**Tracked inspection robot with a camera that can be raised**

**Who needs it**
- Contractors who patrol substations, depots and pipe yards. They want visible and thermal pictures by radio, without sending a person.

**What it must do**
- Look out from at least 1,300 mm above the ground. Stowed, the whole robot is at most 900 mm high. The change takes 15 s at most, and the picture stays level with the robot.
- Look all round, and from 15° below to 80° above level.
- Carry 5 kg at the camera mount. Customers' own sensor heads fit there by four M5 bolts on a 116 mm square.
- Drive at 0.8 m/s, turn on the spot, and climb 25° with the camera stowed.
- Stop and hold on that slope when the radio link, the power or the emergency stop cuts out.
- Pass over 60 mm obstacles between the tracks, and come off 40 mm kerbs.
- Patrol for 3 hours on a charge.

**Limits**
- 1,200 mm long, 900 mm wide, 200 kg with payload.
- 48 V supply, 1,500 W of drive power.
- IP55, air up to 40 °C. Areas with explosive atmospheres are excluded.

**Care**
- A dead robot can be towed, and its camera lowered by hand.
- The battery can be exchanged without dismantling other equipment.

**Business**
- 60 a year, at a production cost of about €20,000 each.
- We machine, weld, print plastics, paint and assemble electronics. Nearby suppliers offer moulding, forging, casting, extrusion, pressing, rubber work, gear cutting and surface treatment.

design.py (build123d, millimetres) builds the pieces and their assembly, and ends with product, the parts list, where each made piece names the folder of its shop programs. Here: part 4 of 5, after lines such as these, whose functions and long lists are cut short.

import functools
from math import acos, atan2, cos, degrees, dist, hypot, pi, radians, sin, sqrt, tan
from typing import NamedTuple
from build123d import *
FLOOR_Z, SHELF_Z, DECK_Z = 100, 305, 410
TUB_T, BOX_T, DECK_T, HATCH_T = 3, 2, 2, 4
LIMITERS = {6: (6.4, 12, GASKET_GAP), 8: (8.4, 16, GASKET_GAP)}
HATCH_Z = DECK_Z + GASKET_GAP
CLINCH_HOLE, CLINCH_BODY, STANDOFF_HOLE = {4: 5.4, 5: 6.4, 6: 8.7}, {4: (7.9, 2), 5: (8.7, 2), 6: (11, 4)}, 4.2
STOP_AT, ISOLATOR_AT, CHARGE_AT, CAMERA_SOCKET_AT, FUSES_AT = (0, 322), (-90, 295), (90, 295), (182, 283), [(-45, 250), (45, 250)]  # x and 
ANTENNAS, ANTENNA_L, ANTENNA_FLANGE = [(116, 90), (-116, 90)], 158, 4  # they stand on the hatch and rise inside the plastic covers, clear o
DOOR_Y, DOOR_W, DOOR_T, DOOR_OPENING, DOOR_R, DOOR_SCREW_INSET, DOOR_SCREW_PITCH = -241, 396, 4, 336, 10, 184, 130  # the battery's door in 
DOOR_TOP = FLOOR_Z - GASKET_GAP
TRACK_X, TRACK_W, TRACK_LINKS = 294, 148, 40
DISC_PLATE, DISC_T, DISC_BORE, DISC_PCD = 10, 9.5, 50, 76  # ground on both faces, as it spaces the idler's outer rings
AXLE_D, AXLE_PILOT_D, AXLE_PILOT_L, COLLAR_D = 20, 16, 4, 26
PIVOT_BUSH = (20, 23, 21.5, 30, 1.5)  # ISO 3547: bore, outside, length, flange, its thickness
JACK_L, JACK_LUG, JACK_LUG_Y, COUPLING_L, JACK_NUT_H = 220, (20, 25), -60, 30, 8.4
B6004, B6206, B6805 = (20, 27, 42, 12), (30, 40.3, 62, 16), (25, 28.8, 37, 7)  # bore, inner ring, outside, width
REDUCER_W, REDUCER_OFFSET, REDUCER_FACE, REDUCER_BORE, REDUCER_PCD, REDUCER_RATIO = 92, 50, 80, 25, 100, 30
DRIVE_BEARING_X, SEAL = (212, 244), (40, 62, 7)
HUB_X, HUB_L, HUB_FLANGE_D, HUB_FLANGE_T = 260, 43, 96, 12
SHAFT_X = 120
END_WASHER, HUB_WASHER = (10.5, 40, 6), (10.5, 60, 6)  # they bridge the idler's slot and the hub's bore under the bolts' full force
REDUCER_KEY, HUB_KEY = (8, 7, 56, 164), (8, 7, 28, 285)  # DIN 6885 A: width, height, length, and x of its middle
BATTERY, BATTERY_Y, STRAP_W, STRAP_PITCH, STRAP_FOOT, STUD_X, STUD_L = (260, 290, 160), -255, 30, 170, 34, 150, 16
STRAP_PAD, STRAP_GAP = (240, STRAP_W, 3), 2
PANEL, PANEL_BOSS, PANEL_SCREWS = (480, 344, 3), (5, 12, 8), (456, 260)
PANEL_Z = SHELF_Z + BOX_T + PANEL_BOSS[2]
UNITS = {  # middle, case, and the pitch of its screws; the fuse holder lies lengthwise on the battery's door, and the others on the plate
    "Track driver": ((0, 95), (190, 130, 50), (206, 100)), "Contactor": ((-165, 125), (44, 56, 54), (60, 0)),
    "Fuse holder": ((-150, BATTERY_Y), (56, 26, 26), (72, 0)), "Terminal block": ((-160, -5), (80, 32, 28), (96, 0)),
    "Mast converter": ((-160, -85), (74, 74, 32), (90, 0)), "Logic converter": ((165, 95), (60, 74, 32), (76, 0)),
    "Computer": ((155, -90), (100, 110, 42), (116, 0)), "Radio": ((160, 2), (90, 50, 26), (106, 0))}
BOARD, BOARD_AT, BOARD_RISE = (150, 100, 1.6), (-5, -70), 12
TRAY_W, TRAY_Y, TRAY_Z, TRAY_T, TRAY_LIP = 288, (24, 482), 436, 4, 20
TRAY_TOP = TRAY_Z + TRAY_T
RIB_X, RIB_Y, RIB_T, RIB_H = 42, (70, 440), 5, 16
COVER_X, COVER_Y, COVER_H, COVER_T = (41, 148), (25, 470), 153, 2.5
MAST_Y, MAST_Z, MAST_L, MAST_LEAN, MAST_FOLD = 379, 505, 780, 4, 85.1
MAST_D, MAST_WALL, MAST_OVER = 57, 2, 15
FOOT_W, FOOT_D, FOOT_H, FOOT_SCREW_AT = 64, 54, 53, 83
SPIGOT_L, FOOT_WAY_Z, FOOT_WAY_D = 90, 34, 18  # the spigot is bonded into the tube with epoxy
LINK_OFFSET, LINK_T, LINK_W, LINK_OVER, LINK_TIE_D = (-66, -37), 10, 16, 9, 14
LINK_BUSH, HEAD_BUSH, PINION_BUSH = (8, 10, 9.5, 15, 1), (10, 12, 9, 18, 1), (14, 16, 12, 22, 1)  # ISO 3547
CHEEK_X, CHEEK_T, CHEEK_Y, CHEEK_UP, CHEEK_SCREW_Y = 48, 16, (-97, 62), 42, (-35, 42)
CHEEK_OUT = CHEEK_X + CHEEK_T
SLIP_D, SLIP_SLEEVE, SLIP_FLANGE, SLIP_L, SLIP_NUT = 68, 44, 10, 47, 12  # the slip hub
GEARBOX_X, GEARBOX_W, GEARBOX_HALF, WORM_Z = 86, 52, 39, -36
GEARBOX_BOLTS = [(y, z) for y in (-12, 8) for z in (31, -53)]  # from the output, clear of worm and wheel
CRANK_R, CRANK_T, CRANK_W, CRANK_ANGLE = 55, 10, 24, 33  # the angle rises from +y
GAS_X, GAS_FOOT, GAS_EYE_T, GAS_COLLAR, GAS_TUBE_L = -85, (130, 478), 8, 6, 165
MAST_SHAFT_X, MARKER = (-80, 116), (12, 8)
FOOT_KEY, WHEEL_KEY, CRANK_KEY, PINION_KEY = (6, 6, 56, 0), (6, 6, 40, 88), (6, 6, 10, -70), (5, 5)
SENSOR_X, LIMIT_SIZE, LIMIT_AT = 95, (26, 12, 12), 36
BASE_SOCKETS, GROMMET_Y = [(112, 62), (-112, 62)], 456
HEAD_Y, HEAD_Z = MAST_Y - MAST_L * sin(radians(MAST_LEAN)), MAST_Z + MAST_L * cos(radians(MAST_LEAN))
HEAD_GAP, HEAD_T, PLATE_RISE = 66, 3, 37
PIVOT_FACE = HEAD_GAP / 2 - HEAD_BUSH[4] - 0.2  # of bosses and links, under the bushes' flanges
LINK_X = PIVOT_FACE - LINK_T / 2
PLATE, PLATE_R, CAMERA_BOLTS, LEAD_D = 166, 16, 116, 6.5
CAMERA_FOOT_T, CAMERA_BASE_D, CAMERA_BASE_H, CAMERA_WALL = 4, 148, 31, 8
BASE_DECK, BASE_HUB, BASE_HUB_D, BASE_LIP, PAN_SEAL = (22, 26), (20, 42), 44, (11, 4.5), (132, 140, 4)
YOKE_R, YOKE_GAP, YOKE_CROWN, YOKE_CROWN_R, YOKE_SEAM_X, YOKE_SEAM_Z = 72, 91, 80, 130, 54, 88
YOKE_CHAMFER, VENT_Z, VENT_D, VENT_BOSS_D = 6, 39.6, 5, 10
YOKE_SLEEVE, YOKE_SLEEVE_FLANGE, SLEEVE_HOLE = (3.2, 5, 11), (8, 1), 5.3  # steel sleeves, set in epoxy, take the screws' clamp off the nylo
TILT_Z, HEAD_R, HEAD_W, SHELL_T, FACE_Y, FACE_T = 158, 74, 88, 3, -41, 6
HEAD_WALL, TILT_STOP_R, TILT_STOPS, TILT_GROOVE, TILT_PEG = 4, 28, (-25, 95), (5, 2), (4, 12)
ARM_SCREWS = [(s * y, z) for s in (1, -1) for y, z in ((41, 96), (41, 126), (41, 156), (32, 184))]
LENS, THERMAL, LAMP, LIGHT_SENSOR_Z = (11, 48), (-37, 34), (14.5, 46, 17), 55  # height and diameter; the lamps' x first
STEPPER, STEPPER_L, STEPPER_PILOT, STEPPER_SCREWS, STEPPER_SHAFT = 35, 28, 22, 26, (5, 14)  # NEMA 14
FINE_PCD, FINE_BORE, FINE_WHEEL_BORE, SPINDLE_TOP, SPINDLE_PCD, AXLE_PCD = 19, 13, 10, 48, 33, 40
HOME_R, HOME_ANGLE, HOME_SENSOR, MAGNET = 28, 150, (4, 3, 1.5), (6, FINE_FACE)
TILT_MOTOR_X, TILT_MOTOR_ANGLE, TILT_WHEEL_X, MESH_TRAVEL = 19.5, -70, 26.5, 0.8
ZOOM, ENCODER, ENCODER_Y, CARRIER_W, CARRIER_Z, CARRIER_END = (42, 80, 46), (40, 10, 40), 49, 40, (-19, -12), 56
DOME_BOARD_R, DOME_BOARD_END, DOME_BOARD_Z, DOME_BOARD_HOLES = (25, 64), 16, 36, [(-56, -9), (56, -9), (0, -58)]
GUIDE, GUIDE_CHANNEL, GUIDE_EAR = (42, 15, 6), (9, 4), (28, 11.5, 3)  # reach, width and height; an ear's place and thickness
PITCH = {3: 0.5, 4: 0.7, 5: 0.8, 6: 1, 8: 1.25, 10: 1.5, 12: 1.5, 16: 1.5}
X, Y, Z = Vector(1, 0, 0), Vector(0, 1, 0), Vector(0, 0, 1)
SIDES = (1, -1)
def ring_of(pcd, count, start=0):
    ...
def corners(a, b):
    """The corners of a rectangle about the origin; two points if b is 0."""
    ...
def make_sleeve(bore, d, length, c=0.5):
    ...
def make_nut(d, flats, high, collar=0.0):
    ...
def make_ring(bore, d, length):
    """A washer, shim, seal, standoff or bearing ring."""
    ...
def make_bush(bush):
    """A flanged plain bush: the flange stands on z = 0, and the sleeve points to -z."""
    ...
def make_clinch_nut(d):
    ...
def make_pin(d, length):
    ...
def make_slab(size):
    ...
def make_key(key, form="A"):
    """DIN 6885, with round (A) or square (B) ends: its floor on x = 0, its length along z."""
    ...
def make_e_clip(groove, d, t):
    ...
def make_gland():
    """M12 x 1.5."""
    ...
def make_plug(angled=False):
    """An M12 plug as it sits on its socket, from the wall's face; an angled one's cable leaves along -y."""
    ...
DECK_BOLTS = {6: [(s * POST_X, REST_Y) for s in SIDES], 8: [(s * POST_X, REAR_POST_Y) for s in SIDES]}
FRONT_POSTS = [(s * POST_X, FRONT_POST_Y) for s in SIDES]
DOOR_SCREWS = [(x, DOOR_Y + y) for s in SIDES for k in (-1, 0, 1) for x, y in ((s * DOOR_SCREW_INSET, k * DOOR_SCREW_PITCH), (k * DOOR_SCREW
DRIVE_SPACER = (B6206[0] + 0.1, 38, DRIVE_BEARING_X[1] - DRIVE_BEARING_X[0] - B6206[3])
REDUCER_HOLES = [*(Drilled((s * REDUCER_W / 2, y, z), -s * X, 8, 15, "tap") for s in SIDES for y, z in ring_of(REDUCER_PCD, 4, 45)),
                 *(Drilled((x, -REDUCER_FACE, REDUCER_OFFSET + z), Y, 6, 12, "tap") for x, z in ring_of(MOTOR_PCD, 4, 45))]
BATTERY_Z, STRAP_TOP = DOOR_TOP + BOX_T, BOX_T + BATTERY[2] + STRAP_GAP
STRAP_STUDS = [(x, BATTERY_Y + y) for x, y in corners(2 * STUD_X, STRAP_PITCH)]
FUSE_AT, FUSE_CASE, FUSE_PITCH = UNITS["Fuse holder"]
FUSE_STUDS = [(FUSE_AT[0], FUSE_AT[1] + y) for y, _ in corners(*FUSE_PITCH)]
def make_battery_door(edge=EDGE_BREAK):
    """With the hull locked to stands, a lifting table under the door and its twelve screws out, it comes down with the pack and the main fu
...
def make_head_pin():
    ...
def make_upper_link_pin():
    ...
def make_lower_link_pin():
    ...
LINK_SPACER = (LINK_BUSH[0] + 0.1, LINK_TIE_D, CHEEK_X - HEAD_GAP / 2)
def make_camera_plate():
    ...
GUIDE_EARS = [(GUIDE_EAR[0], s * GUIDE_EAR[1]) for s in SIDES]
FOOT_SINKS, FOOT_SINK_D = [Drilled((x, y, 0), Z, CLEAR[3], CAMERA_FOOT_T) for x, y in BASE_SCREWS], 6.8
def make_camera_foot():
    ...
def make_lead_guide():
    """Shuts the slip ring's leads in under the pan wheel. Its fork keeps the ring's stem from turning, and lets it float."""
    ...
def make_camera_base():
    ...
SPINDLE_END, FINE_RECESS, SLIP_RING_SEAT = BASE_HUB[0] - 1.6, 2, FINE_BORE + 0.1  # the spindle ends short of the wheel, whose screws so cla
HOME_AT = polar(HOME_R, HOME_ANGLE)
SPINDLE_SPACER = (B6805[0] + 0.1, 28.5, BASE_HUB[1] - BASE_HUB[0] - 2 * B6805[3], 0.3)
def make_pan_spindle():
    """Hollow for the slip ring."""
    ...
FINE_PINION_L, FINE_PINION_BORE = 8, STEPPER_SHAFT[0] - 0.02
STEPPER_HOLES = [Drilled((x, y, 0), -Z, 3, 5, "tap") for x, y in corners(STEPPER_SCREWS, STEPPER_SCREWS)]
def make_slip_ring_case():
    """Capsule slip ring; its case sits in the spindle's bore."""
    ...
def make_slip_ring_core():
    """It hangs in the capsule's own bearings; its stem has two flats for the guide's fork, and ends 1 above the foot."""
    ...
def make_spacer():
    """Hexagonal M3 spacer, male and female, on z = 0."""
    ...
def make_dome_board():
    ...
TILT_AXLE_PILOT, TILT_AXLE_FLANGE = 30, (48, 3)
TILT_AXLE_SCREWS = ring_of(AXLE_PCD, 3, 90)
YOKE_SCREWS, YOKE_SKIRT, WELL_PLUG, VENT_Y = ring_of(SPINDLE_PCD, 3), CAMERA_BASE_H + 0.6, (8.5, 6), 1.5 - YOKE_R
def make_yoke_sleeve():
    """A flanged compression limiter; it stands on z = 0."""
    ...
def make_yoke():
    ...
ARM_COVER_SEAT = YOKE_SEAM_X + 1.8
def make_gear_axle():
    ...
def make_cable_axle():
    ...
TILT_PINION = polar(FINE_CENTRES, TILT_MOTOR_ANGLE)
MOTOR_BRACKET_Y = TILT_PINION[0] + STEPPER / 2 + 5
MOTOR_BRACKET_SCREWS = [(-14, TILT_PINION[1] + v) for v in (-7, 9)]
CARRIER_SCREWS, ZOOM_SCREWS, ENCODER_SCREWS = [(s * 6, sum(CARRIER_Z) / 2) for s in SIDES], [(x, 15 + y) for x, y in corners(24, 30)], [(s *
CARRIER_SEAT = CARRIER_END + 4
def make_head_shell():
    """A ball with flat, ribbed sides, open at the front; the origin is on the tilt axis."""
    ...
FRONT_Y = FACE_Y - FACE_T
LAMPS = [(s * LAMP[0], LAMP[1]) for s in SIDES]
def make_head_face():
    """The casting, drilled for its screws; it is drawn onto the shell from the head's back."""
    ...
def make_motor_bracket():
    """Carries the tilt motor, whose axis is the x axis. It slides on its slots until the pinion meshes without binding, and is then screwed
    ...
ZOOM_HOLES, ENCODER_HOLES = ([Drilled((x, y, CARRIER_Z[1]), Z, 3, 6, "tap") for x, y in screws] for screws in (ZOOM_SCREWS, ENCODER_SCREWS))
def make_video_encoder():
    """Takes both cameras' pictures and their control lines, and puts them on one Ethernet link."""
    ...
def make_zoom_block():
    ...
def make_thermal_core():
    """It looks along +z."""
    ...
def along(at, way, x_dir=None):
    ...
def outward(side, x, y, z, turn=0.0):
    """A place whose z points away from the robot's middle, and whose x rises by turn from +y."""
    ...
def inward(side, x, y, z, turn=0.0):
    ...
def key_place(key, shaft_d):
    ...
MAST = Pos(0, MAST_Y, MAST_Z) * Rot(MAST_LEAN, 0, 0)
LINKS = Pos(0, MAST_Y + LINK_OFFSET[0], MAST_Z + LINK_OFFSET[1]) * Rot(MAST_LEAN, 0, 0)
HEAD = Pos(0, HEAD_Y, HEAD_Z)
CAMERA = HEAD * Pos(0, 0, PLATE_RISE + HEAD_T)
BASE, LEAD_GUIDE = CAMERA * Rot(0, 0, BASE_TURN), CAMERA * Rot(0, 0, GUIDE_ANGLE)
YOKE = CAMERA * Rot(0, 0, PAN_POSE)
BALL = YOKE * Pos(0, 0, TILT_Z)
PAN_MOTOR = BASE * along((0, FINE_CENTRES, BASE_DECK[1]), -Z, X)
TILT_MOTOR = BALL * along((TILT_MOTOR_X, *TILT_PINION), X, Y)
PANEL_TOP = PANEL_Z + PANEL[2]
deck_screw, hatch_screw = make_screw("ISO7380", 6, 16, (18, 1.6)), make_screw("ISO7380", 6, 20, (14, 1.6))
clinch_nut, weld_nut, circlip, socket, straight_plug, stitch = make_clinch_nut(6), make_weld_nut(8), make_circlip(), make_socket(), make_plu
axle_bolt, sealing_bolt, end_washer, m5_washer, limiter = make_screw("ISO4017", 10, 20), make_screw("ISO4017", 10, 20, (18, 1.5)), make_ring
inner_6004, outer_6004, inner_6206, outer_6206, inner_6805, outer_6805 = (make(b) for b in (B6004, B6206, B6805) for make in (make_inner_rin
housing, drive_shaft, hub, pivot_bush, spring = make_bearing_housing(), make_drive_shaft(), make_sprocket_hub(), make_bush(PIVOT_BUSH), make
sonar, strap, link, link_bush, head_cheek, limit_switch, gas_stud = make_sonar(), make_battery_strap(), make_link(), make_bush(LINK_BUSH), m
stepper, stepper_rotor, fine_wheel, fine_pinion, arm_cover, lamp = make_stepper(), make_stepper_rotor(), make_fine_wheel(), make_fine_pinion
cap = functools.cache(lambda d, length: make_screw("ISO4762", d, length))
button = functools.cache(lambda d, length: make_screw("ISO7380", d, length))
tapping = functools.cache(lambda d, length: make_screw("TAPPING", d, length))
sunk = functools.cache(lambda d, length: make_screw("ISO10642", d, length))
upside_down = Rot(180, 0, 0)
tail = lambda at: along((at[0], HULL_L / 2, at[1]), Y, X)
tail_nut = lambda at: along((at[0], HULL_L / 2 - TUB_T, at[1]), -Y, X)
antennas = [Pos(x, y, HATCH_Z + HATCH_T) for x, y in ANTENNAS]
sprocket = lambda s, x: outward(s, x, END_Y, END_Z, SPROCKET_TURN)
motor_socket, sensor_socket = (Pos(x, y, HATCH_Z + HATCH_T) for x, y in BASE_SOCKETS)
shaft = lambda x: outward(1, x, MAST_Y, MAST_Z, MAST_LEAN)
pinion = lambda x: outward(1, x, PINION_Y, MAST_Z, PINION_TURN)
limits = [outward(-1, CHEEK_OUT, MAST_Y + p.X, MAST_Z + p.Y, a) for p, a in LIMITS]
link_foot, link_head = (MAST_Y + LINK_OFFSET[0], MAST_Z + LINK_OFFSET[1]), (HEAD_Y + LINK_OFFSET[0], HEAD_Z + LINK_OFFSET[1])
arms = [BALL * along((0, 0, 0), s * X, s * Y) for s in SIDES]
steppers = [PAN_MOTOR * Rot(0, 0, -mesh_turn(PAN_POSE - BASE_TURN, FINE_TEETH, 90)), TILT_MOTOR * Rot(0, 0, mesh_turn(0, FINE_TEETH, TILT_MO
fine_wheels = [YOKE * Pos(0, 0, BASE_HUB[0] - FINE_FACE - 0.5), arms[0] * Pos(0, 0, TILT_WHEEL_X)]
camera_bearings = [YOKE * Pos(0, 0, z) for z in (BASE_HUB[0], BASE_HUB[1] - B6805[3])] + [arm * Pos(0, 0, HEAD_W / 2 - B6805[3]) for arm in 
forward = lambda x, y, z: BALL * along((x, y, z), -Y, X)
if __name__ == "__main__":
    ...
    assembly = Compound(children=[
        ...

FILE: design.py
        *[sprocket(s, DRIVE_BEARING_X[0] + B6206[3]) * make_sleeve(*DRIVE_SPACER) for s in SIDES],  # Bearing spacer
        *[sprocket(s, HUB_X + 0.5) * make_ring(*SEAL) for s in SIDES],  # Shaft seal
        *[sprocket(s, SHAFT_X) * drive_shaft for s in SIDES],  # Drive shaft
        *[sprocket(s, REDUCER_KEY[3]) * key_place(REDUCER_KEY, REDUCER_BORE) * make_key(REDUCER_KEY) for s in SIDES],  # Reducer key
        *[sprocket(s, HUB_KEY[3]) * key_place(HUB_KEY, B6206[0]) * make_key(HUB_KEY) for s in SIDES],  # Hub key
        *[sprocket(s, HUB_X) * hub for s in SIDES],  # Sprocket hub
        *[sprocket(s, TRACK_X + DISC_T / 2) * Pos(u, v, 0) * cap(8, 20) for s in SIDES for u, v in ring_of(DISC_PCD, 4, 45)],  # Sprocket screw

        Pos(0, 0, DOOR_TOP - DOOR_T) * make_battery_door(),  # Battery door-1
        Pos(0, BATTERY_Y, DOOR_TOP) * make_battery_tray(),  # Battery tray-1
        *[Pos(x, y, DOOR_TOP - DOOR_T) * make_pin(6, STUD_L) for x, y in STRAP_STUDS],  # Strap stud
        *[Pos(x, y, DOOR_TOP - DOOR_T) * make_pin(4, STUD_L) for x, y in FUSE_STUDS],  # Fuse stud
        Pos(0, 0, DOOR_TOP) * make_door_gasket(),  # Door gasket-1
        *[Pos(x, y, DOOR_TOP) * limiter for x, y in DOOR_SCREWS],  # Door limiter
        *[Pos(x, y, DOOR_TOP - DOOR_T) * upside_down * deck_screw for x, y in DOOR_SCREWS],  # Door screw
        Pos(0, BATTERY_Y, BATTERY_Z) * make_battery(),  # Battery-1
        *[Pos(0, BATTERY_Y + s * STRAP_PITCH / 2, BATTERY_Z + BATTERY[2]) * make_slab(STRAP_PAD) for s in SIDES],  # Strap pad
        *[Pos(0, BATTERY_Y + s * STRAP_PITCH / 2, DOOR_TOP) * strap for s in SIDES],  # Battery strap
        *[Pos(x, y, BATTERY_Z) * make_nut(6, 10, 5.2, 1.8) for x, y in STRAP_STUDS],  # Strap nut
        Pos(*FUSE_AT, DOOR_TOP) * Rot(0, 0, 90) * make_unit("Fuse holder"),  # Fuse holder-1
        *[Pos(x, y, DOOR_TOP + 3) * make_nut(4, 7, 3.2, 1.8) for x, y in FUSE_STUDS],  # Fuse nut
        *[Pos(x, y, SHELF_Z + BOX_T) * make_ring(*PANEL_BOSS) for x, y in corners(*PANEL_SCREWS)],  # Plate boss
        Pos(0, 0, PANEL_Z) * make_electronics_plate(),  # Electronics plate-1
        *[Pos(x, y, PANEL_TOP) * cap(5, 10) for x, y in corners(*PANEL_SCREWS)],  # Plate screw
        Pos(*UNITS["Track driver"][0], PANEL_TOP) * make_unit("Track driver"),  # Track driver-1
        Pos(*UNITS["Contactor"][0], PANEL_TOP) * make_unit("Contactor"),  # Contactor-1
        Pos(*UNITS["Terminal block"][0], PANEL_TOP) * make_unit("Terminal block"),  # Terminal block-1
        Pos(*UNITS["Mast converter"][0], PANEL_TOP) * make_unit("Mast converter"),  # Mast converter-1
        Pos(*UNITS["Logic converter"][0], PANEL_TOP) * make_unit("Logic converter"),  # Logic converter-1
        Pos(*UNITS["Computer"][0], PANEL_TOP) * make_unit("Computer"),  # Computer-1
        Pos(*UNITS["Radio"][0], PANEL_TOP) * make_unit("Radio"),  # Radio-1
        *[Pos(x, y, PANEL_Z) * upside_down * make_clinch_nut(4) for x, y in UNIT_SCREWS],  # Unit nut
        *[Pos(x, y, PANEL_TOP + 3) * cap(4, 8) for x, y in UNIT_SCREWS],  # Unit screw
        *[Pos(x, y, PANEL_Z) * make_ring(3, STANDOFF_HOLE, BOARD_RISE) for x, y in BOARD_POSTS],  # Board standoff
        Pos(*BOARD_AT, PANEL_Z + BOARD_RISE) * make_control_board(),  # Control board-1
        *[Pos(x, y, PANEL_Z + BOARD_RISE + BOARD[2]) * button(3, 6) for x, y in BOARD_POSTS],  # Board screw
        tail(STOP_AT) * make_panel_part(22, [(15, 0), (15, 10), (9, 10), (9, 18), (20, 18), (20, 26, 5), (0, 30)]),  # Stop button-1
        tail(ISOLATOR_AT) * make_isolator(),  # Isolator-1
        *[tail_nut(at) * make_nut(22, 30, 5) for at in (STOP_AT, ISOLATOR_AT)],  # Switch nut
        tail(CHARGE_AT) * make_panel_part(20, [(14, 0), (14, 3), (12, 3), (12, 18, 2), (0, 18)]),  # Charge socket-1
        tail_nut(CHARGE_AT) * make_nut(20, 26, 4),  # Socket nut-1
        *[tail(at) * make_panel_part(16, [(11, 0), (11, 4), (9, 4), (9, 14, 1), (0, 14)]) for at in FUSES_AT],  # Branch fuse
        tail(CAMERA_SOCKET_AT) * socket,  # Camera socket-1
        tail(CAMERA_SOCKET_AT) * make_plug(angled=True),  # Camera plug-1
        *[tail_nut(at) * make_nut(16, 19, 4) for at in (CAMERA_SOCKET_AT, *FUSES_AT)],  # Wall nut
        motor_socket * socket,  # Motor socket-1
        motor_socket * straight_plug,  # Motor plug-1
        sensor_socket * socket,  # Sensor socket-1
        sensor_socket * straight_plug,  # Sensor plug-1
        *[place * make_antenna_socket() for place in antennas],  # Antenna socket
        *[place * Pos(0, 0, -HATCH_T) * upside_down * make_nut(12, 17, 4) for place in antennas],  # Antenna nut
        *[place * Pos(0, 0, ANTENNA_FLANGE) * make_antenna() for place in antennas],  # Antenna

        *[Pos(x, y, HATCH_Z + HATCH_T) * make_sleeve(*FRONT_POST) for x, y in FRONT_POSTS],  # Front post
        *[Pos(x, y, DECK_Z) * make_sleeve(*REAR_POST) for x, y in DECK_BOLTS[8]],  # Rear post
        Pos(0, 0, TRAY_Z) * make_tray(),  # Mast tray-1
        *[Pos(s * RIB_X, 0, TRAY_Z) * make_tray_rib() for s in SIDES],  # Tray rib
        Pos(0, MAST_STOP_Y, TRAY_TOP) * make_mast_stop(),  # Mast stop-1
        *[Pos(x, y, TRAY_Z) * upside_down * make_clinch_nut(5) for x, y in COVER_SCREWS + SENSOR_BRACKET_SCREWS],  # Tray nut
        *[Pos(x, y, TRAY_Z) * upside_down * clinch_nut for x, y in GAS_BRACKET_SCREWS],  # Gas bracket nut
        *[Pos(x, y, TRAY_TOP) * cap(8, 40) for x, y in FRONT_POSTS],  # Front post screw
        *[Pos(x, y, TRAY_TOP) * cap(8, 45) for x, y in DECK_BOLTS[8]],  # Rear post screw
        Pos(0, GROMMET_Y, TRAY_Z) * make_grommet(),  # Grommet-1
        outward(1, CHEEK_X, MAST_Y, MAST_Z) * make_left_cheek(),  # Left cheek-1
        outward(-1, CHEEK_X, MAST_Y, MAST_Z, 180) * make_right_cheek(),  # Right cheek-1
        *[Pos(x, y, TRAY_Z) * upside_down * cap(8, 20) for x, y in CHEEK_BOLTS],  # Cheek screw
        *[outward(s, CHEEK_OUT - B6004[3], MAST_Y, MAST_Z) * inner_6004 for s in SIDES],  # Mast bearing inner
        *[outward(s, CHEEK_OUT - B6004[3], MAST_Y, MAST_Z) * outer_6004 for s in SIDES],  # Mast bearing outer
        shaft(0) * make_mast_shaft(),  # Mast shaft-1
        shaft(FOOT_KEY[3]) * key_place(FOOT_KEY, AXLE_D) * make_key(FOOT_KEY),  # Foot key-1
        shaft(WHEEL_KEY[3]) * key_place(WHEEL_KEY, AXLE_D) * make_key(WHEEL_KEY),  # Wheel key-1
        shaft(CRANK_KEY[3]) * key_place(CRANK_KEY, AXLE_D) * make_key(CRANK_KEY, "B"),  # Crank key-1
        *[outward(s, FOOT_W / 2, MAST_Y, MAST_Z) * make_sleeve(*MAST_SPACER) for s in SIDES],  # Mast spacer
        *[outward(s, CHEEK_OUT, MAST_Y, MAST_Z) * make_ring(20, 28, 1) for s in SIDES],  # Shim
        shaft(LIFT_GEAR_X) * make_lift_wheel(),  # Lift wheel-1
        shaft(LIFT_GEAR_X) * make_slip_hub(),  # Slip hub-1
        shaft(LIFT_GEAR_X) * make_slip_nut(),  # Slip nut-1
        shaft(-LIFT_GEAR_X - CRANK_T) * make_crank(),  # Crank-1
        *[outward(s, LIFT_GEAR_X + w, MAST_Y, MAST_Z, 180) * circlip for s, w in ((1, SLIP_L), (-1, CRANK_T))],  # Mast circlip
        outward(-1, -MAST_SHAFT_X[0], MAST_Y, MAST_Z) * make_marker(),  # Sensor marker-1
        pinion(CHEEK_OUT) * make_bush(PINION_BUSH),  # Pinion bush-1
        pinion(LIFT_GEAR_X) * make_lift_pinion(),  # Lift pinion-1
        Pos(GEARBOX_X, PINION_Y, MAST_Z) * make_gearmotor(),  # Mast gearmotor-1
        pinion(GEARBOX_X) * make_gearmotor_output(),  # Gearmotor output-1
        *[outward(1, CHEEK_OUT, PINION_Y + y, MAST_Z + z) * make_sleeve(*GEARBOX_SPACER) for y, z in GEARBOX_BOLTS],  # Gearmotor spacer
        *[outward(1, GEARBOX_X + GEARBOX_W / 2, PINION_Y + y, MAST_Z + z) * cap(6, 60) for y, z in GEARBOX_BOLTS],  # Gearmotor screw
        Pos(-SENSOR_X, MAST_Y, TRAY_TOP) * Rot(0, 0, 180) * make_sensor_bracket(),  # Sensor bracket-1
        outward(-1, SENSOR_X + BOX_T, MAST_Y, MAST_Z) * make_angle_sensor(),  # Angle sensor-1
        inward(-1, SENSOR_X, MAST_Y, MAST_Z) * make_nut(18, 24, 4),  # Sensor nut-1
        *[Pos(x, y, TRAY_TOP + BOX_T) * button(5, 10) for x, y in SENSOR_BRACKET_SCREWS],  # Bracket screw
        *[place * limit_switch for place in limits],  # Limit switch
        *[outward(-1, CHEEK_OUT + LIMIT_SIZE[2] - 3.5, MAST_Y + p.X, MAST_Z + p.Y) * cap(3, 16) for p in LIMIT_SCREWS],  # Limit screw
        Pos(GAS_BRACKET_X, GAS_FOOT[0], TRAY_TOP) * make_gas_bracket(),  # Gas bracket-1
        *[Pos(x, y, TRAY_TOP + TRAY_T) * cap(6, 12) for x, y in GAS_BRACKET_SCREWS],  # Gas bracket screw
        outward(1, GAS_X, *GAS_FOOT, GAS_ANGLE) * make_gas_tube(),  # Gas spring tube-1
        outward(1, GAS_X, *CRANK_PIN, GAS_ANGLE) * make_gas_rod(),  # Gas spring rod-1
        *[outward(-1, -GAS_BRACKET_X, *at) * gas_stud for at in (GAS_FOOT, CRANK_PIN)],  # Gas spring stud
        *[outward(-1, -GAS_BRACKET_X, *at) * make_ring(8.1, 13, GAS_COLLAR - 0.2) for at in (GAS_FOOT, CRANK_PIN)],  # Gas spring spacer
        outward(1, GAS_BRACKET_X + TRAY_T, *GAS_FOOT) * make_nut(6, 10, 5.2),  # Gas spring nut-1
        Pos(0, 0, TRAY_TOP) * make_left_cover(),  # Left cover-1
        Pos(0, 0, TRAY_TOP) * make_right_cover(),  # Right cover-1
        *[Pos(x, y, TRAY_TOP + COVER_T) * m5_washer for x, y in COVER_SCREWS],  # Cover washer
        *[Pos(x, y, TRAY_TOP + COVER_T + 1) * button(5, 12) for x, y in COVER_SCREWS],  # Cover screw

        MAST * make_mast_foot(),  # Mast foot-1

        MAST * along((0, FOOT_D / 2, FOOT_WAY_Z), Y) * make_foot_grommet(),  # Foot grommet-1
        MAST * make_mast_tube(),  # Mast tube-1
        *[MAST * along(w * (MAST_D / 2) + Z * FOOT_SCREW_AT, w) * button(5, 10) for w in MAST_SCREW_WAYS],  # Mast screw
        *[inward(s, PIVOT_FACE, HEAD_Y, HEAD_Z) * make_sleeve(*HEAD_BOSS) for s in SIDES],  # Head boss
        *[outward(s, PIVOT_FACE, HEAD_Y, HEAD_Z) * make_bush(HEAD_BUSH) for s in SIDES],  # Head bush
        *[LINKS * Pos(s * LINK_X, 0, 0) * link for s in SIDES],  # Link
        *[outward(1, LINK_T / 2 - LINK_X, *at) * make_sleeve(*LINK_TIE) for at in (link_foot, link_head)],  # Link tie
        *[outward(s, PIVOT_FACE, *at) * link_bush for s in SIDES for at in (link_foot, link_head)],  # Link bush
        *[outward(s, HEAD_GAP / 2, *link_foot) * make_sleeve(*LINK_SPACER) for s in SIDES],  # Link spacer
        outward(1, CHEEK_OUT, *link_foot) * make_lower_link_pin(),  # Lower link pin-1
        outward(1, HEAD_GAP / 2 + HEAD_T, *link_head) * make_upper_link_pin(),  # Upper link pin-1
        *[outward(-1, x + PIN_PLAY, *at, 270) * make_e_clip(*E_CLIP_7) for x, at in ((CHEEK_OUT, link_foot), (HEAD_GAP / 2 + HEAD_T, link_head))],  # Link clip
        outward(1, HEAD_GAP / 2 + HEAD_T, HEAD_Y, HEAD_Z) * make_head_pin(),  # Head pin-1
        outward(-1, HEAD_GAP / 2 + HEAD_T + PIN_PLAY, HEAD_Y, HEAD_Z, 90) * make_e_clip(*E_CLIP_9),  # Head clip-1
        *[HEAD * Pos(s * (HEAD_GAP + HEAD_T) / 2 - HEAD_T / 2, 0, 0) * head_cheek for s in SIDES],  # Head cheek
        HEAD * Pos(0, 0, PLATE_RISE) * make_camera_plate(),  # Camera plate-1

        CAMERA * make_camera_foot(),  # Camera foot-1
        *[CAMERA * Pos(x, y, CAMERA_FOOT_T) * cap(5, 20) for x, y in corners(CAMERA_BOLTS, CAMERA_BOLTS)],  # Camera bolt
        *[CAMERA * Pos(x, y, -HEAD_T - 1) * m5_washer for x, y in corners(CAMERA_BOLTS, CAMERA_BOLTS)],  # Camera washer
        *[CAMERA * Pos(x, y, -HEAD_T - 1) * upside_down * make_nut(5, 8, 4.7, 1.5) for x, y in corners(CAMERA_BOLTS, CAMERA_BOLTS)],  # Camera nut
        CAMERA * Pos(*GLAND_AT, 0) * upside_down * make_gland(),  # Gland-1
        LEAD_GUIDE * Pos(0, 0, CAMERA_FOOT_T) * make_lead_guide(),  # Lead guide-1
        *[LEAD_GUIDE * Pos(x, y, CAMERA_FOOT_T + GUIDE_EAR[2]) * button(3, 6) for x, y in GUIDE_EARS],  # Guide screw
        BASE * make_camera_base(),  # Camera base-1
        *[CAMERA * Pos(*h.at) * upside_down * sunk(3, 10) for h in FOOT_SINKS],  # Foot screw
        *[place * inner_6805 for place in camera_bearings],  # Camera bearing inner
        *[place * outer_6805 for place in camera_bearings],  # Camera bearing outer
        YOKE * make_pan_spindle(),  # Pan spindle-1
        YOKE * Pos(0, 0, BASE_HUB[0] + B6805[3]) * make_sleeve(*SPINDLE_SPACER),  # Spindle spacer-1
        YOKE * Pos(0, 0, SPINDLE_END) * make_slip_ring_case(),  # Slip ring case-1
        LEAD_GUIDE * Pos(0, 0, SPINDLE_END) * make_slip_ring_core(),  # Slip ring core-1
        *[place * fine_wheel for place in fine_wheels],  # Camera wheel
        *[place * Pos(x, y, 0) * upside_down * button(3, 10) for place in fine_wheels for x, y in ring_of(FINE_PCD, 3, 90)],  # Wheel screw
        *[place * Pos(*HOME_AT, 0) * make_pin(*MAGNET) for place in fine_wheels],  # Home magnet
        *[place * Pos(*HOME_AT, z) * make_slab(HOME_SENSOR) for place, z in ((BASE, BASE_DECK[1]), (arms[0], HEAD_W / 2 - HEAD_WALL - HOME_SENSOR[2]))],  # Home sensor
        *[place * stepper for place in (PAN_MOTOR, TILT_MOTOR)],  # Stepper
        *[place * stepper_rotor for place in steppers],  # Stepper rotor
        *[place * Pos(0, 0, STEPPER_SHAFT[1] - FINE_PINION_L - 0.5) * fine_pinion for place in steppers],  # Camera pinion
        *[PAN_MOTOR * Pos(x, y, BASE_DECK[1] - BASE_DECK[0]) * button(3, 8) for x, y in corners(STEPPER_SCREWS, STEPPER_SCREWS)],  # Pan motor screw
        *[BASE * Pos(x, y, BASE_DECK[1]) * make_spacer() for x, y in DOME_BOARD_HOLES],  # Board spacer
        BASE * Pos(0, 0, DOME_BOARD_Z) * make_dome_board(),  # Camera board-1
        *[BASE * Pos(x, y, DOME_BOARD_Z + BOARD[2]) * button(3, 6) for x, y in DOME_BOARD_HOLES],  # Camera board screw
        YOKE * make_yoke(),  # Yoke-1
        *[YOKE * Pos(x, y, SPINDLE_TOP) * make_yoke_sleeve() for x, y in YOKE_SCREWS],  # Yoke sleeve
        *[YOKE * Pos(x, y, SPINDLE_TOP + YOKE_SLEEVE[2]) * cap(3, 16) for x, y in YOKE_SCREWS],  # Yoke screw
        *[YOKE * Pos(x, y, YOKE_CROWN - WELL_PLUG[1] - 1.5) * make_pin(*WELL_PLUG) for x, y in YOKE_SCREWS],  # Well plug
        YOKE * Pos(0, 0, YOKE_SKIRT) * make_ring(*PAN_SEAL),  # Pan seal-1
        YOKE * along((0, VENT_Y, VENT_Z), -Y) * make_pin(VENT_D, 1.2),  # Vent-1
        arms[1] * Pos(0, TILT_STOP_R, HEAD_W / 2 - TILT_GROOVE[1] + 0.3) * make_pin(*TILT_PEG),  # Tilt stop-1
        arms[0] * make_gear_axle(),  # Gear axle-1
        arms[1] * make_cable_axle(),  # Cable axle-1
        *[arm * Pos(x, y, YOKE_SEAM_X + TILT_AXLE_FLANGE[1]) * tapping(2.9, 9.5) for arm in arms for x, y in TILT_AXLE_SCREWS],  # Axle screw
        *[YOKE * Rot(0, 0, a) * arm_cover for a in (0, 180)],  # Arm cover
        *[YOKE * along((s * ARM_COVER_SEAT, y, z), s * X) * tapping(2.2, 6.5) for s in SIDES for y, z in ARM_SCREWS],  # Arm cover screw
        BALL * make_head_shell(),  # Head shell-1
        BALL * Pos(TILT_MOTOR_X, *TILT_PINION) * make_motor_bracket(),  # Motor bracket-1
        *[TILT_MOTOR * Pos(x, y, BOX_T) * button(3, 6) for x, y in corners(STEPPER_SCREWS, STEPPER_SCREWS)],  # Tilt motor screw
        *[forward(x, MOTOR_BRACKET_Y - BOX_T, z) * button(3, 8) for x, z in MOTOR_BRACKET_SCREWS],  # Motor bracket screw
        BALL * make_head_face(),  # Head face-1
        *[BALL * along((x, CARRIER_SEAT, z), Y) * cap(3, 12) for x, z in CARRIER_SCREWS],  # Face screw
        BALL * make_zoom_block(),  # Zoom block-1
        *[BALL * Pos(x, y, CARRIER_Z[0]) * upside_down * sunk(3, 12) for x, y in ZOOM_SCREWS],  # Zoom screw
        BALL * make_video_encoder(),  # Video encoder-1
        *[BALL * Pos(x, y, CARRIER_Z[0]) * upside_down * sunk(3, 12) for x, y in ENCODER_SCREWS],  # Encoder screw
        forward(0, FACE_Y + SHELL_T, THERMAL[0]) * make_thermal_core(),  # Thermal core-1
        forward(0, FRONT_Y + 4, LENS[0]) * make_pin(LENS[1] - 2, 2),  # Lens window-1
        forward(0, FRONT_Y + 4, THERMAL[0]) * make_pin(THERMAL[1] - 2, 2),  # Thermal window-1
        *[forward(x, FACE_Y + SHELL_T, z) * lamp for x, z in LAMPS],  # Lamp
        forward(0, FACE_Y + SHELL_T, LIGHT_SENSOR_Z) * make_pin(3, 7.5),  # Light sensor-1
    ])

    # ======== Product

    def n(name, *numbers):
        return [f"{name}-{k}" for k in numbers or (1,)]

    def run(name, count, i=0):
        """The i-th run of so many copies."""
        return n(name, *range(i * count + 1, (i + 1) * count + 1))

    def one(*names):
        return [f"{name}-1" for name in names]

    def made(material, finish, **more):
        return {"material": material, "finish": finish, **more}

    def bought(name, finish, material, grams=None, threads=(), **more):
        return {"bought": name, "finish": finish, "material": material, **({"grams": grams} if grams else {}), **({"threads": list(threads)} if threads else {}), **more}

    def thread(male, d, pitch, z0, z1):
        return {"male": male, "d": d, "pitch": pitch, "from": [0, 0, z0], "to": [0, 0, z1]}

    def tapped(holes):
        return [{"male": False, "d": h.d, "pitch": PITCH[h.d], "from": list(h.at), "to": list(Vector(h.at) + h.along * h.depth)} for h in holes]

    def put(copies, way=None, travel=None):
        return {"put": copies, **({"from": list(way), "travel": travel} if way else {})}

    def lead(copies, *moves):
        return {"put": copies, "path": [list(move) for move in moves]}

    def group(name, steps, way=None, travel=None, path=None):
        return [{"group": name, "steps": steps}, lead(["@" + name], *path) if path else put(["@" + name], way, travel)]

    def bearing(name, k):
        return n(name + " inner", k) + n(name + " outer", k)

    def hinge(name, on, moves, at, axis, limits=None, **more):
        return {"name": name, "type": "hinge", "on": on, "moves": moves, "at": list(at), "axis": list(axis), **({"range": list(limits)} if limits else {}), **more}

    RED, BLACK, GREY, ZINC = "#d3161b paint", "#1b1b1d paint", "#3b3b3d paint", "zinc steel"
    S235, S355, C45, FREE, ALU, STAINLESS = "mild steel S235", "structural steel S355", "steel C45", "free-cutting steel 11SMnPb30", "aluminium 6061-T6", "stainless steel 304"
    made_pieces = {
        **dict.fromkeys(["Belly", "Tub wall", "Side box", "Cross member", "Post member", "Inner frame", "Idler keeper", "Outer frame", "Deck", "Hatch", "Mast tray", "Tray rib", "Mast tube", "Head boss", "Link", "Link tie", "Head cheek",
                         "Camera plate", "Tail guard", "Mast stop"], made(S235, RED)),
        **dict.fromkeys(["Deck gasket", "Hatch gasket", "Door gasket"], made("foam", "black rubber")),
        **dict.fromkeys(["Frame axle", "Roller axle", "Idler axle", "Stop rod", "Skirt spacer", "Front post", "Rear post", "Mast spacer", "Link spacer", "Idler spacer", "Fork spacer", "Gearmotor spacer"], made(FREE, ZINC)),
        **dict.fromkeys(["Swing arm", "Arm boss", "Wheel stub"], made(S355, BLACK)), "Idler fork": made(S235, BLACK),
        **dict.fromkeys(["Battery strap", "Gas bracket", "Sensor bracket", "Motor bracket", "Crank", "Jack lug"], made(S235, ZINC)),
        **dict.fromkeys(["Drive shaft", "Sprocket hub", "Bearing spacer"], made(C45, "blackened steel")),
        **dict.fromkeys(["Mast shaft", "Lift wheel", "Lift pinion"], made("alloy steel 42CrMo4", "blackened steel")),
        **dict.fromkeys(["Lower link pin", "Upper link pin", "Head pin"], made(FREE, RED)),
        **dict.fromkeys(["Road wheel", "Idler drum", "Slide block"], made(ALU, "black anodised")),
        **dict.fromkeys(["Bearing housing", "Left cheek", "Right cheek", "Pan spindle", "Spindle spacer", "Gear axle", "Cable axle", "Camera wheel"], made(ALU, "aluminium")),
        **dict.fromkeys(["Left cover", "Right cover"], made("ABS", RED)),
        **dict.fromkeys(["Yoke", "Arm cover"], made("PA12", GREY)),
        **dict.fromkeys(["Head shell", "Head face"], made("aluminium A356", GREY)),
        **dict.fromkeys(["Camera foot", "Camera base"], made(ALU, GREY)),
        **dict.fromkeys(["Control board", "Camera board"], made("FR4", "green plastic")),
        **dict.fromkeys(["Battery door", "Battery tray"], made("aluminium 5052-H32", RED)),
        "Skirt": made(S235, BLACK), "Lead guide": made("PA12", "white plastic"),
        "Toothed disc": made("wear steel 450 HB", ZINC), "Bogie spring": made("spring steel", "blackened steel"), "Rest bar": made("aluminium 6063-T6", "aluminium"),
        "Electronics plate": made("aluminium 5052-H32", "aluminium"), "Mast foot": made(ALU, RED), "Camera pinion": made("brass C360", "brass")}
    standard = {
        "CLINCH M6": ["Clinch nut", "Door nut", "Gas bracket nut"], "CLINCH M5": ["Tray nut"], "CLINCH M4": ["Unit nut"], "STANDOFF M3x12": ["Board standoff"], "GLAND M12": ["Gland"], "MAGNET 6x6": ["Home magnet"], "ISO2338 4x12": ["Tilt stop"],
        "ISO4032 M6": ["Gas spring nut"], "ISO4762 M8x40": ["Front post screw"], "STUD M6x16": ["Strap stud"], "STUD M4x16": ["Fuse stud"], "ISO10511 M4": ["Fuse nut"], "ISO7089 M5": ["Cover washer", "Camera washer"],
        "ISO4017 M10x20": ["Outer bolt", "End bolt"], "ISO4017 M10x45": ["Skirt bolt"], "ISO7089 M10": ["Skirt washer"], "ISO4017 M8x20": ["Outer stop bolt"], "ROD M10x220": ["Jack screw"], "ISO4032 M10": ["Jack nut"],
        "ISO7040 M8": ["Idler nut"], "ISO7040 M6": ["Strap nut"], "ISO7040 M5": ["Camera nut"], "ISO4762 M8x70": ["Idler screw"], "ISO4762 M8x45": ["Rear post screw"], "ISO4762 M8x30": ["Housing screw"],
        "ISO4762 M8x20": ["Sprocket screw", "Cheek screw"], "ISO4762 M6x20": ["Motor screw"], "ISO4762 M6x60": ["Gearmotor screw"], "ISO4762 M6x12": ["Gas bracket screw"], "ISO4762 M5x20": ["Camera bolt"],
        "ISO4762 M5x10": ["Plate screw"], "ISO4762 M4x8": ["Unit screw"], "ISO4762 M3x16": ["Limit screw", "Yoke screw"], "ISO4762 M3x12": ["Face screw"],
        "ISO7380 M6x70": ["Rest screw"], "ISO7380 M5x12": ["Cover screw"], "ISO7380 M5x10": ["Mast screw", "Bracket screw"], "ISO7380 M3x10": ["Wheel screw"], "ISO7380 M3x8": ["Pan motor screw", "Motor bracket screw"],
        "ISO7380 M3x6": ["Board screw", "Camera board screw", "Tilt motor screw", "Guide screw"], "ISO10642 M3x10": ["Foot screw"], "ISO10642 M3x12": ["Zoom screw", "Encoder screw"], "TAPPING 2.9x9.5": ["Axle screw"],
        "TAPPING 2.2x6.5": ["Arm cover screw"], "DIN6799 7": ["Link clip"], "DIN6799 9": ["Head clip"],
        "BEARING 6004": [f"{use} bearing {ring}" for use in ("Wheel", "Idler", "Mast") for ring in ("inner", "outer")], "BEARING 6805": ["Camera bearing inner", "Camera bearing outer"]}  # all sealed, 2RS
    finishes = {**dict.fromkeys(["Rest screw", "Cover screw", "Cover washer", "Camera bolt"], {"finish": "stainless steel"}), "Mast screw": {"finish": RED}, "Gland": {"finish": "nickel"}}
    REDUCER = "right-angle hypoid reducer 30:1, 90% efficient, 150 N m peak, hollow output 25, face holes M8 on 100"
    TRACK_MOTOR = "brushless servo motor 48 V 750 W 3000 rpm, 2.4 N m, with encoder and 24 V 4 N m spring brake"
    GEARMOTOR = "DC geared motor 24 V 60 W, self-locking worm with a socket for a 5 mm key, 500:1, 6 rpm, 35 N m"
    GAS_SPRING, STEPPER_MOTOR, SLIP_RING = "gas spring 8/18, stroke 80, 400 N", "stepper motor NEMA 14, 12 V 0.4 A, 0.14 N m", "capsule slip ring, 18 ways, 2 A, with two pairs for 100 Mbit Ethernet"
    bush = lambda b: bought("flanged plain bush {} x {} x {}, PTFE-lined bronze".format(*b), "bronze", "phosphor bronze")
    key = lambda k, form="A": bought("parallel key DIN 6885 {} {} x {} x {}".format(form, *k), "steel", C45)
    panel_nut = lambda d, pitch, high: bought(f"panel nut M{d} x {pitch}", "nickel", "brass C360", threads=[thread(False, d, pitch, 0, high)])
    CONNECTORS = {"Motor": "T-coded, 12 A", "Sensor": "A-coded, 8 poles", "Camera": "Y-coded, 4 poles of 6 A and 4 for Ethernet"}
    units = {
        **dict.fromkeys(["Deck screw", "Door screw"], bought("button head screw M6 x 16 with captive bonded sealing washer 18, A2", "stainless steel", STAINLESS, threads=[thread(True, 6, 1, 0, -14.4)])),
        "Hatch screw": bought("button head screw M6 x 20 with captive bonded sealing washer 14, A2", "stainless steel", STAINLESS, threads=[thread(True, 6, 1, 0, -18.4)]),
        "Inner bolt": bought("hexagon screw M10 x 20, 8.8, with captive bonded sealing washer 18", ZINC, C45, threads=[thread(True, 10, 1.5, 0, -18.5)]),
        "Inner stop bolt": bought("hexagon screw M8 x 20, 8.8, with captive bonded sealing washer 14", ZINC, C45, threads=[thread(True, 8, 1.25, 0, -18.5)]),
        "Long nut": bought("coupling nut DIN 6334 M10", ZINC, C45, threads=[thread(False, 10, 1.5, 0, COUPLING_L)]), "Skirt nut": bought("weld nut DIN 929 M10", RED, S235, threads=[thread(False, 10, 1.5, 0, 8)]),
        "Stitch weld": bought("MIG filler wire G3Si1, laid as a fillet 4 x 14", RED, S235),
        **{name: bought("spacer washer {} x {} x {}".format(*LIMITERS[d]), "stainless steel", STAINLESS) for name, d in (("Deck limiter", 6), ("Hatch limiter", 6), ("Door limiter", 6), ("Post limiter", 8))},
        "Plate boss": bought("round weld nut M5, 12 x 8", "steel", S235, threads=[thread(False, 5, 0.8, 0, PANEL_BOSS[2])]), "Strap pad": bought("self-adhesive foam strip 30 x 3", "black rubber", "foam"),
        "Weld nut": bought("weld nut DIN 929 M8", "steel", S235, threads=[thread(False, 8, 1.25, 0, 6.5)]),
        "Spring washer": bought("spring washer DIN 127 B 10", ZINC, "spring steel"), "Yoke sleeve": bought("flanged compression limiter 3.2 x 5 x 11", ZINC, FREE),
        "Buffer": bought("polyurethane buffer sleeve 32 x 30 for a 16 mm rod, 90 Shore A", "#b5451b rubber", "TPU"),
        **{name: bought("large washer {} x {} x {}".format(*size), "blackened steel", S235) for name, size in (("End washer", END_WASHER), ("Hub washer", HUB_WASHER))},
        "Shim": bought("shim DIN 988 20 x 28 x 1", "steel", "spring steel"),
        **dict.fromkeys(["Wheel circlip", "Mast circlip"], bought("circlip DIN 471 20 x 1.2", "blackened steel", "spring steel", flexible=True)),
        "Reducer key": key(REDUCER_KEY), "Hub key": key(HUB_KEY), "Foot key": key(FOOT_KEY), "Wheel key": key(WHEEL_KEY), "Crank key": key(CRANK_KEY, "B"),
        "Pivot bush": bush(PIVOT_BUSH), "Link bush": bush(LINK_BUSH), "Head bush": bush(HEAD_BUSH), "Pinion bush": bush(PINION_BUSH),
        "Drive bearing inner": bought("ball bearing 6206-2RS C3", "steel", "bearing steel 100Cr6", 70), "Drive bearing outer": bought("ball bearing 6206-2RS C3", "steel", "bearing steel 100Cr6", 130),
        "Shaft seal": bought("radial shaft seal 40 x 62 x 7", "black rubber", "rubber NBR"), "Grommet": bought("grommet 16 x 9 x 4", "black rubber", "rubber EPDM"),
        "Foot grommet": bought("plug-in cable grommet 18 x 7.5 x 8", "black rubber", "rubber EPDM"),
        "Track": bought("endless rubber track 148 x 50 x 40, with steel cords and cores", "#2e2e30 rubber", "rubber NR", 5200),
        "Rest post": bought("rubber buffer 36 x 55, with a steel sleeve", "black rubber", "rubber NR", 80),
        "Reducer case": bought(REDUCER, "aluminium", "aluminium A380", 2300, tapped(REDUCER_HOLES)), "Reducer output": bought(REDUCER, "steel", C45, 800), "Reducer input": bought(REDUCER, "steel", C45, 400),
        "Track motor": bought(TRACK_MOTOR, BLACK, ALU, 2700), "Track rotor": bought(TRACK_MOTOR, "steel", C45, 900),
        "Mast gearmotor": bought(GEARMOTOR, "#77797c paint", "aluminium A380", 2200), "Gearmotor output": bought(GEARMOTOR, "steel", C45, 200),
        "Slip hub": bought("friction slip hub 68, bore 20, 20 to 200 N m", "blackened steel", C45, threads=[thread(True, SLIP_SLEEVE, 1.5, SLIP_L, SLIP_L - SLIP_NUT - 3)]),
        "Slip nut": bought("the slip hub's nut with disc springs and lining, set to 160 N m", "blackened steel", C45, threads=[thread(False, SLIP_SLEEVE, 1.5, SLIP_L - SLIP_NUT, SLIP_L)]),
        "Gas spring tube": bought(GAS_SPRING, BLACK, S235, 130), "Gas spring rod": bought(GAS_SPRING, "chrome", C45, 80),
        "Gas spring stud": bought("shoulder screw 8 x 14, M6", ZINC, C45, threads=[thread(True, 6, 1, 0, -9.5)]), "Gas spring spacer": bought("spacer 8 x 13 x 5.8", "brass", "brass C360"),
        "Angle sensor": bought("contactless absolute angle sensor M18, 5 V", "black plastic", "PBT-GF30", 25, [thread(True, 18, 1, 0, -7)]), "Sensor nut": panel_nut(18, 1, 4),
        "Sensor marker": bought("position marker: brass screw M6 with a diametric magnet", "brass", "brass C360", threads=[thread(True, 6, 1, 0, -8)]),
        "Limit switch": bought("inductive limit switch 24 V PNP, range 4 mm, IP67", "orange plastic", "PBT-GF30", 15),
        "Ultrasonic sensor": bought("ultrasonic range sensor 5 V, two transducers, IP65 with flange gasket", "black plastic", "ABS", 45),
        "Sensor screw": bought("self-sealing socket screw M3 x 8 with an O-ring under its head", "blackened steel", C45, threads=[thread(True, 3, 0.5, 0, -8)]),
        "Battery": bought("lithium battery 48 V 30 Ah with protection board and thermistor", "#2b4f8f plastic", "ABS V0", 13000),
        "Track driver": bought("dual servo driver 48 V, 2 x 50 A peak, CAN, two safe-torque-off inputs", BLACK, ALU, 1300), "Contactor": bought("DC contactor 100 A with precharge, coil 24 V", "black plastic", "PBT-GF30 V0", 280),
        "Fuse holder": bought("fuse holder with 70 A 80 V fuse", "black plastic", "PBT-GF30 V0", 60), "Terminal block": bought("distribution block 100 A, two poles", "blue plastic", "PA6 V0", 120),
        "Mast converter": bought("DC converter 48 V to 24 V, 240 W", "aluminium", ALU, 300), "Logic converter": bought("DC converter 48 V to 12 V, 120 W", "aluminium", ALU, 250),
        "Computer": bought("fanless computer 12 V 15 W with inertial sensor, Ethernet switch and a fused 3 A outlet", BLACK, ALU, 600), "Radio": bought("video and data radio 12 V 8 W", "aluminium", ALU, 150),
        "Stop button": bought("emergency stop button 22 mm, two break contacts, IP65", "red plastic", "PA6 V0", 50, [thread(True, 22, 1.5, 0, -12)]),
        "Isolator": bought("battery isolator 48 V with a 50 A overload trip, reset by its knob, IP65", "black plastic", "PA6 V0", 110, [thread(True, 22, 1.5, 0, -12)]), "Switch nut": panel_nut(22, 1.5, 5),
        "Charge socket": bought("capped charging socket 60 V 10 A, IP67", "black plastic", "PA6 V0", 35, [thread(True, 20, 1, 0, -12)]), "Socket nut": panel_nut(20, 1, 4),
        "Antenna": bought("dipole antenna 2.4 GHz with TNC plug, IP67", "black plastic", "ASA", 30, [thread(False, 11, 0.9, 0, 10)]), "Antenna nut": panel_nut(12, 1, 4), "Wall nut": panel_nut(16, 1.5, 4),
        "Antenna socket": bought("TNC wall socket with O-ring and coaxial lead, IP67", "nickel", "brass C360", 20, [thread(True, 12, 1, 0, -12), thread(True, 11, 0.9, ANTENNA_FLANGE + 12, ANTENNA_FLANGE)]),
        "Branch fuse": bought("panel fuse holder with 10 A 80 V fuse, IP67", "black plastic", "PA6 V0", 15, [thread(True, 16, 1.5, 0, -12)]),
        **{f"{use} socket": bought(f"M12 wall socket with leads, {kind}, IP67", "nickel", "brass C360", 25, [thread(True, 16, 1.5, 0, -10), thread(True, 12, 1, 16, 6)]) for use, kind in CONNECTORS.items()},
        **{f"{use} plug": bought(f"M12 plug, wired on the spot, {kind}, IP67", "black plastic", "PA6 V0", 35, [thread(False, 12, 1, 7, 16)]) for use, kind in CONNECTORS.items()},
        "Pan seal": bought("light lip seal 132 x 140 x 4 without spring, greased, drag under 0.2 N m", "black rubber", "rubber NBR"), "Well plug": bought("blanking plug 8.5 x 6", "black rubber", "rubber EPDM"),
        "Vent": bought("membrane vent 5, for bonding, IP67", "black plastic", "PA6"),
        "Video encoder": bought("two-channel video encoder with camera control, Ethernet, 12 V 2.5 W", "aluminium", ALU, 35, tapped(ENCODER_HOLES)),
        "Stepper": bought(STEPPER_MOTOR, BLACK, ALU, 105, tapped(STEPPER_HOLES)), "Stepper rotor": bought(STEPPER_MOTOR, "steel", C45, 30),
        "Slip ring case": bought(SLIP_RING, "black plastic", "PBT-GF30", 8), "Slip ring core": bought(SLIP_RING, "brass", "brass C360", 5),
        "Board spacer": bought("hexagon spacer M3 x 10, male and female", "brass", "brass C360", threads=[thread(True, 3, 0.5, 0, -4), thread(False, 3, 0.5, 10, 3)]),
        "Zoom block": bought("zoom camera block 20 x, 12 V 4 W", "black plastic", "PC-ABS", 220, tapped(ZOOM_HOLES)), "Thermal core": bought("thermal camera core 384 x 288, 12 V 1.5 W", BLACK, ALU, 45),
        "Home sensor": bought("Hall switch 3.3 V, 5 mT, on leads", "black plastic", "PBT-GF30"), "Lens window": bought("coated glass window 46 x 2", "clear", "glass"),
        "Thermal window": bought("germanium window 32 x 2", "#56565a plastic", "glass", 9),  # germanium with a dark carbon coat
        "Lamp": bought("white LED lamp with reflector, 12 V 1 W", "#e6e4c8 plastic", "PC", 4), "Light sensor": bought("light sensor 3 mm", "black plastic", "PC")}

    SIDE_NAMES = ("left", "right")
    bodies = {
        "hull": one("Belly"),
        **{f"arm {k}": [*n("Swing arm", k), *n("Arm boss", k), *n("Wheel stub", k), *run("Pivot bush", 2, k - 1), *run("Wheel bearing inner", 2, k - 1), *n("Wheel circlip", k)] for k in range(1, 9)},
        **{f"wheel {k}": n("Road wheel", k) + run("Wheel bearing outer", 2, k - 1) for k in range(1, 11)},
        **{f"{side} idler": [*n("Toothed disc", i + 1), *run("Idler drum", 2, i), *run("Idler bearing outer", 2, i), *run("Idler screw", 4, i), *run("Idler nut", 4, i)] for i, side in enumerate(SIDE_NAMES)},
        **{f"{side} sprocket": [*(f"{name}-{i + 1}" for name in ("Drive shaft", "Sprocket hub", "Reducer output", "Reducer key", "Hub key", "Bearing spacer")), *n("Toothed disc", i + 3), *run("Drive bearing inner", 2, i),
                                *run("Sprocket screw", 4, i), *n("Hub washer", i + 1), *n("End bolt", 2 * i + 2)] for i, side in enumerate(SIDE_NAMES)},
        **{f"{side} rotor": n("Track rotor", i + 1) + n("Reducer input", i + 1) for i, side in enumerate(SIDE_NAMES)},
        "mast": [*one("Mast tube", "Mast foot", "Foot grommet", "Mast shaft", "Foot key", "Wheel key", "Crank key", "Lift wheel", "Slip hub", "Slip nut", "Crank", "Sensor marker"), *run("Mast screw", 4), "Gas spring stud-2", "Gas spring spacer-2",
                 *(c for name in ("Mast bearing inner", "Mast spacer", "Shim", "Mast circlip", "Head boss", "Head bush") for c in run(name, 2))],
        "lift pinion": one("Lift pinion", "Gearmotor output"), "gas tube": one("Gas spring tube"), "gas rod": one("Gas spring rod"),
        "links": run("Link", 2) + run("Link tie", 2) + run("Link bush", 4),
        "head": [*one("Camera plate", "Head pin", "Head clip", "Upper link pin", "Camera foot", "Gland", "Lead guide", "Camera base", "Slip ring core", "Stepper", "Camera board", "Home sensor"), "Link clip-2", *run("Head cheek", 2),
                 *run("Camera bearing outer", 2), *run("Board spacer", 3), *run("Camera board screw", 3), *run("Guide screw", 2), *(c for name in ("Camera bolt", "Camera washer", "Camera nut", "Foot screw", "Pan motor screw") for c in run(name, 4))],
        "pan rotor": one("Stepper rotor", "Camera pinion"),
        "yoke": [*one("Yoke", "Pan spindle", "Spindle spacer", "Slip ring case", "Gear axle", "Cable axle", "Pan seal", "Vent", "Tilt stop"), *run("Camera bearing inner", 4), *run("Camera wheel", 2), *run("Wheel screw", 6), *run("Yoke screw", 3), *run("Axle screw", 6),
                 *run("Arm cover", 2), *run("Arm cover screw", 16), *run("Home magnet", 2), *run("Yoke sleeve", 3), *run("Well plug", 3)],
        "camera": [*one("Head shell", "Head face", "Motor bracket", "Zoom block", "Video encoder", "Thermal core", "Lens window", "Thermal window", "Light sensor"), "Stepper-2", "Home sensor-2", *run("Camera bearing outer", 2, 1), *run("Tilt motor screw", 4),
                   *run("Zoom screw", 4), *(c for name in ("Motor bracket screw", "Face screw", "Encoder screw", "Lamp") for c in run(name, 2))],
        "tilt rotor": ["Stepper rotor-2", "Camera pinion-2"]}

    def joined(how, host, copies):
        return [[c, host, how] for c in copies]

    # Screws in metal without a lock nut are set in medium threadlocker, which also seals those through the hull; the axles' M10 get 20 N m.
    # Reducers, posts, the camera's foot, face and arm covers are bedded on sealant. Neither film is drawn or listed
    # Bushes, seals and clinch parts are drawn at their holes' size, though sold larger for the press
    joins = [
        *joined("weld", "Belly-1", [*run("Tub wall", 2), *run("Side box", 2), *run("Tail guard", 2)]),  # MIG seams, leak-tested. The bend reliefs in the rims are welded shut and dressed, but drawn open
        ["Battery tray-1", "Battery door-1", "weld"], *joined("press", "Battery door-1", run("Strap stud", 4) + run("Fuse stud", 2)), *joined("press", "Belly-1", run("Door nut", 12)),
        *(j for k in (1, 2) for j in joined("weld", f"Tub wall-{k}", [f"Side box-{k}", f"Inner frame-{k}"]) + joined("weld", f"Side box-{k}", [f"Inner frame-{k}", *run("Cross member", 2), "Post member-1", *run("Plate boss", 2, k - 1)])),
        *(j for i in (0, 1) for j in joined("weld", f"Inner frame-{i + 1}", run("Stitch weld", 4, i) + n("Idler keeper", i + 1)) + joined("weld", f"Outer frame-{i + 1}", run("Skirt nut", 2, i))),
        *joined("weld", "Post member-1", run("Weld nut", 2)), *joined("weld", "Hatch-1", run("Weld nut", 2, 1)),
        *joined("press", "Belly-1", run("Clinch nut", 10)), *joined("press", "Cross member-1", n("Clinch nut", 19, 20)), *joined("press", "Cross member-2", n("Clinch nut", 21, 22, 23)),

        *joined("press", "Deck-1", n("Clinch nut", *range(24, 33))), *joined("weld", "Mast tray-1", run("Tray rib", 2) + one("Mast stop")), *joined("press", "Mast tray-1", run("Tray nut", 8) + run("Gas bracket nut", 2)),
        *(j for i in (0, 1) for j in joined("press", f"Side box-{i + 1}", n("Clinch nut", *range(11 + 4 * i, 15 + 4 * i)))),
        *joined("press", "Electronics plate-1", run("Board standoff", 6) + run("Unit nut", len(UNIT_SCREWS))), *joined("glue", "Battery-1", run("Strap pad", 2)),
        *(j for k in range(1, 9) for j in joined("weld", f"Swing arm-{k}", [f"Arm boss-{k}", f"Wheel stub-{k}"]) + joined("press", f"Arm boss-{k}", run("Pivot bush", 2, k - 1))),
        *(j for k in range(1, 11) for j in joined("press", f"Road wheel-{k}", run("Wheel bearing outer", 2, k - 1))),
        *([f"Idler bearing outer-{k}", f"Idler drum-{k}", "press"] for k in range(1, 5)), *([f"Buffer-{k}", f"Stop rod-{k}", "press"] for k in range(1, 9)),
        *(j for i in (0, 1) for j in joined("press", f"Bearing housing-{i + 1}", run("Drive bearing outer", 2, i) + n("Shaft seal", i + 1)) + joined("press", f"Drive shaft-{i + 1}", run("Drive bearing inner", 2, i))),
        *joined("press", "Left cheek-1", one("Mast bearing outer", "Pinion bush")), ["Mast bearing outer-2", "Right cheek-1", "press"],
        ["Foot grommet-1", "Mast foot-1", "press"], ["Mast tube-1", "Mast foot-1", "glue"],  # epoxy fills the spigot's 0.15 gap, on bare, roughened metal
        *joined("weld", "Mast tube-1", run("Head boss", 2)), *([f"Head bush-{k}", f"Head boss-{k}", "press"] for k in (1, 2)),
        *(j for i in (0, 1) for j in joined("weld", f"Link-{i + 1}", run("Link tie", 2)) + joined("press", f"Link-{i + 1}", run("Link bush", 2, i))),
        *joined("weld", "Camera plate-1", run("Head cheek", 2)),
        *joined("press", "Camera base-1", run("Camera bearing outer", 2)), *joined("press", "Head shell-1", run("Camera bearing outer", 2, 1)),
        *([f"Camera pinion-{k}", f"Stepper rotor-{k}", "press"] for k in (1, 2)), ["Slip ring case-1", "Pan spindle-1", "glue"],  # the ring's core floats in the lead guide's fork
        *([f"Home magnet-{k}", f"Camera wheel-{k}", "glue"] for k in (1, 2)), ["Home sensor-1", "Camera base-1", "glue"], ["Home sensor-2", "Head shell-1", "glue"],
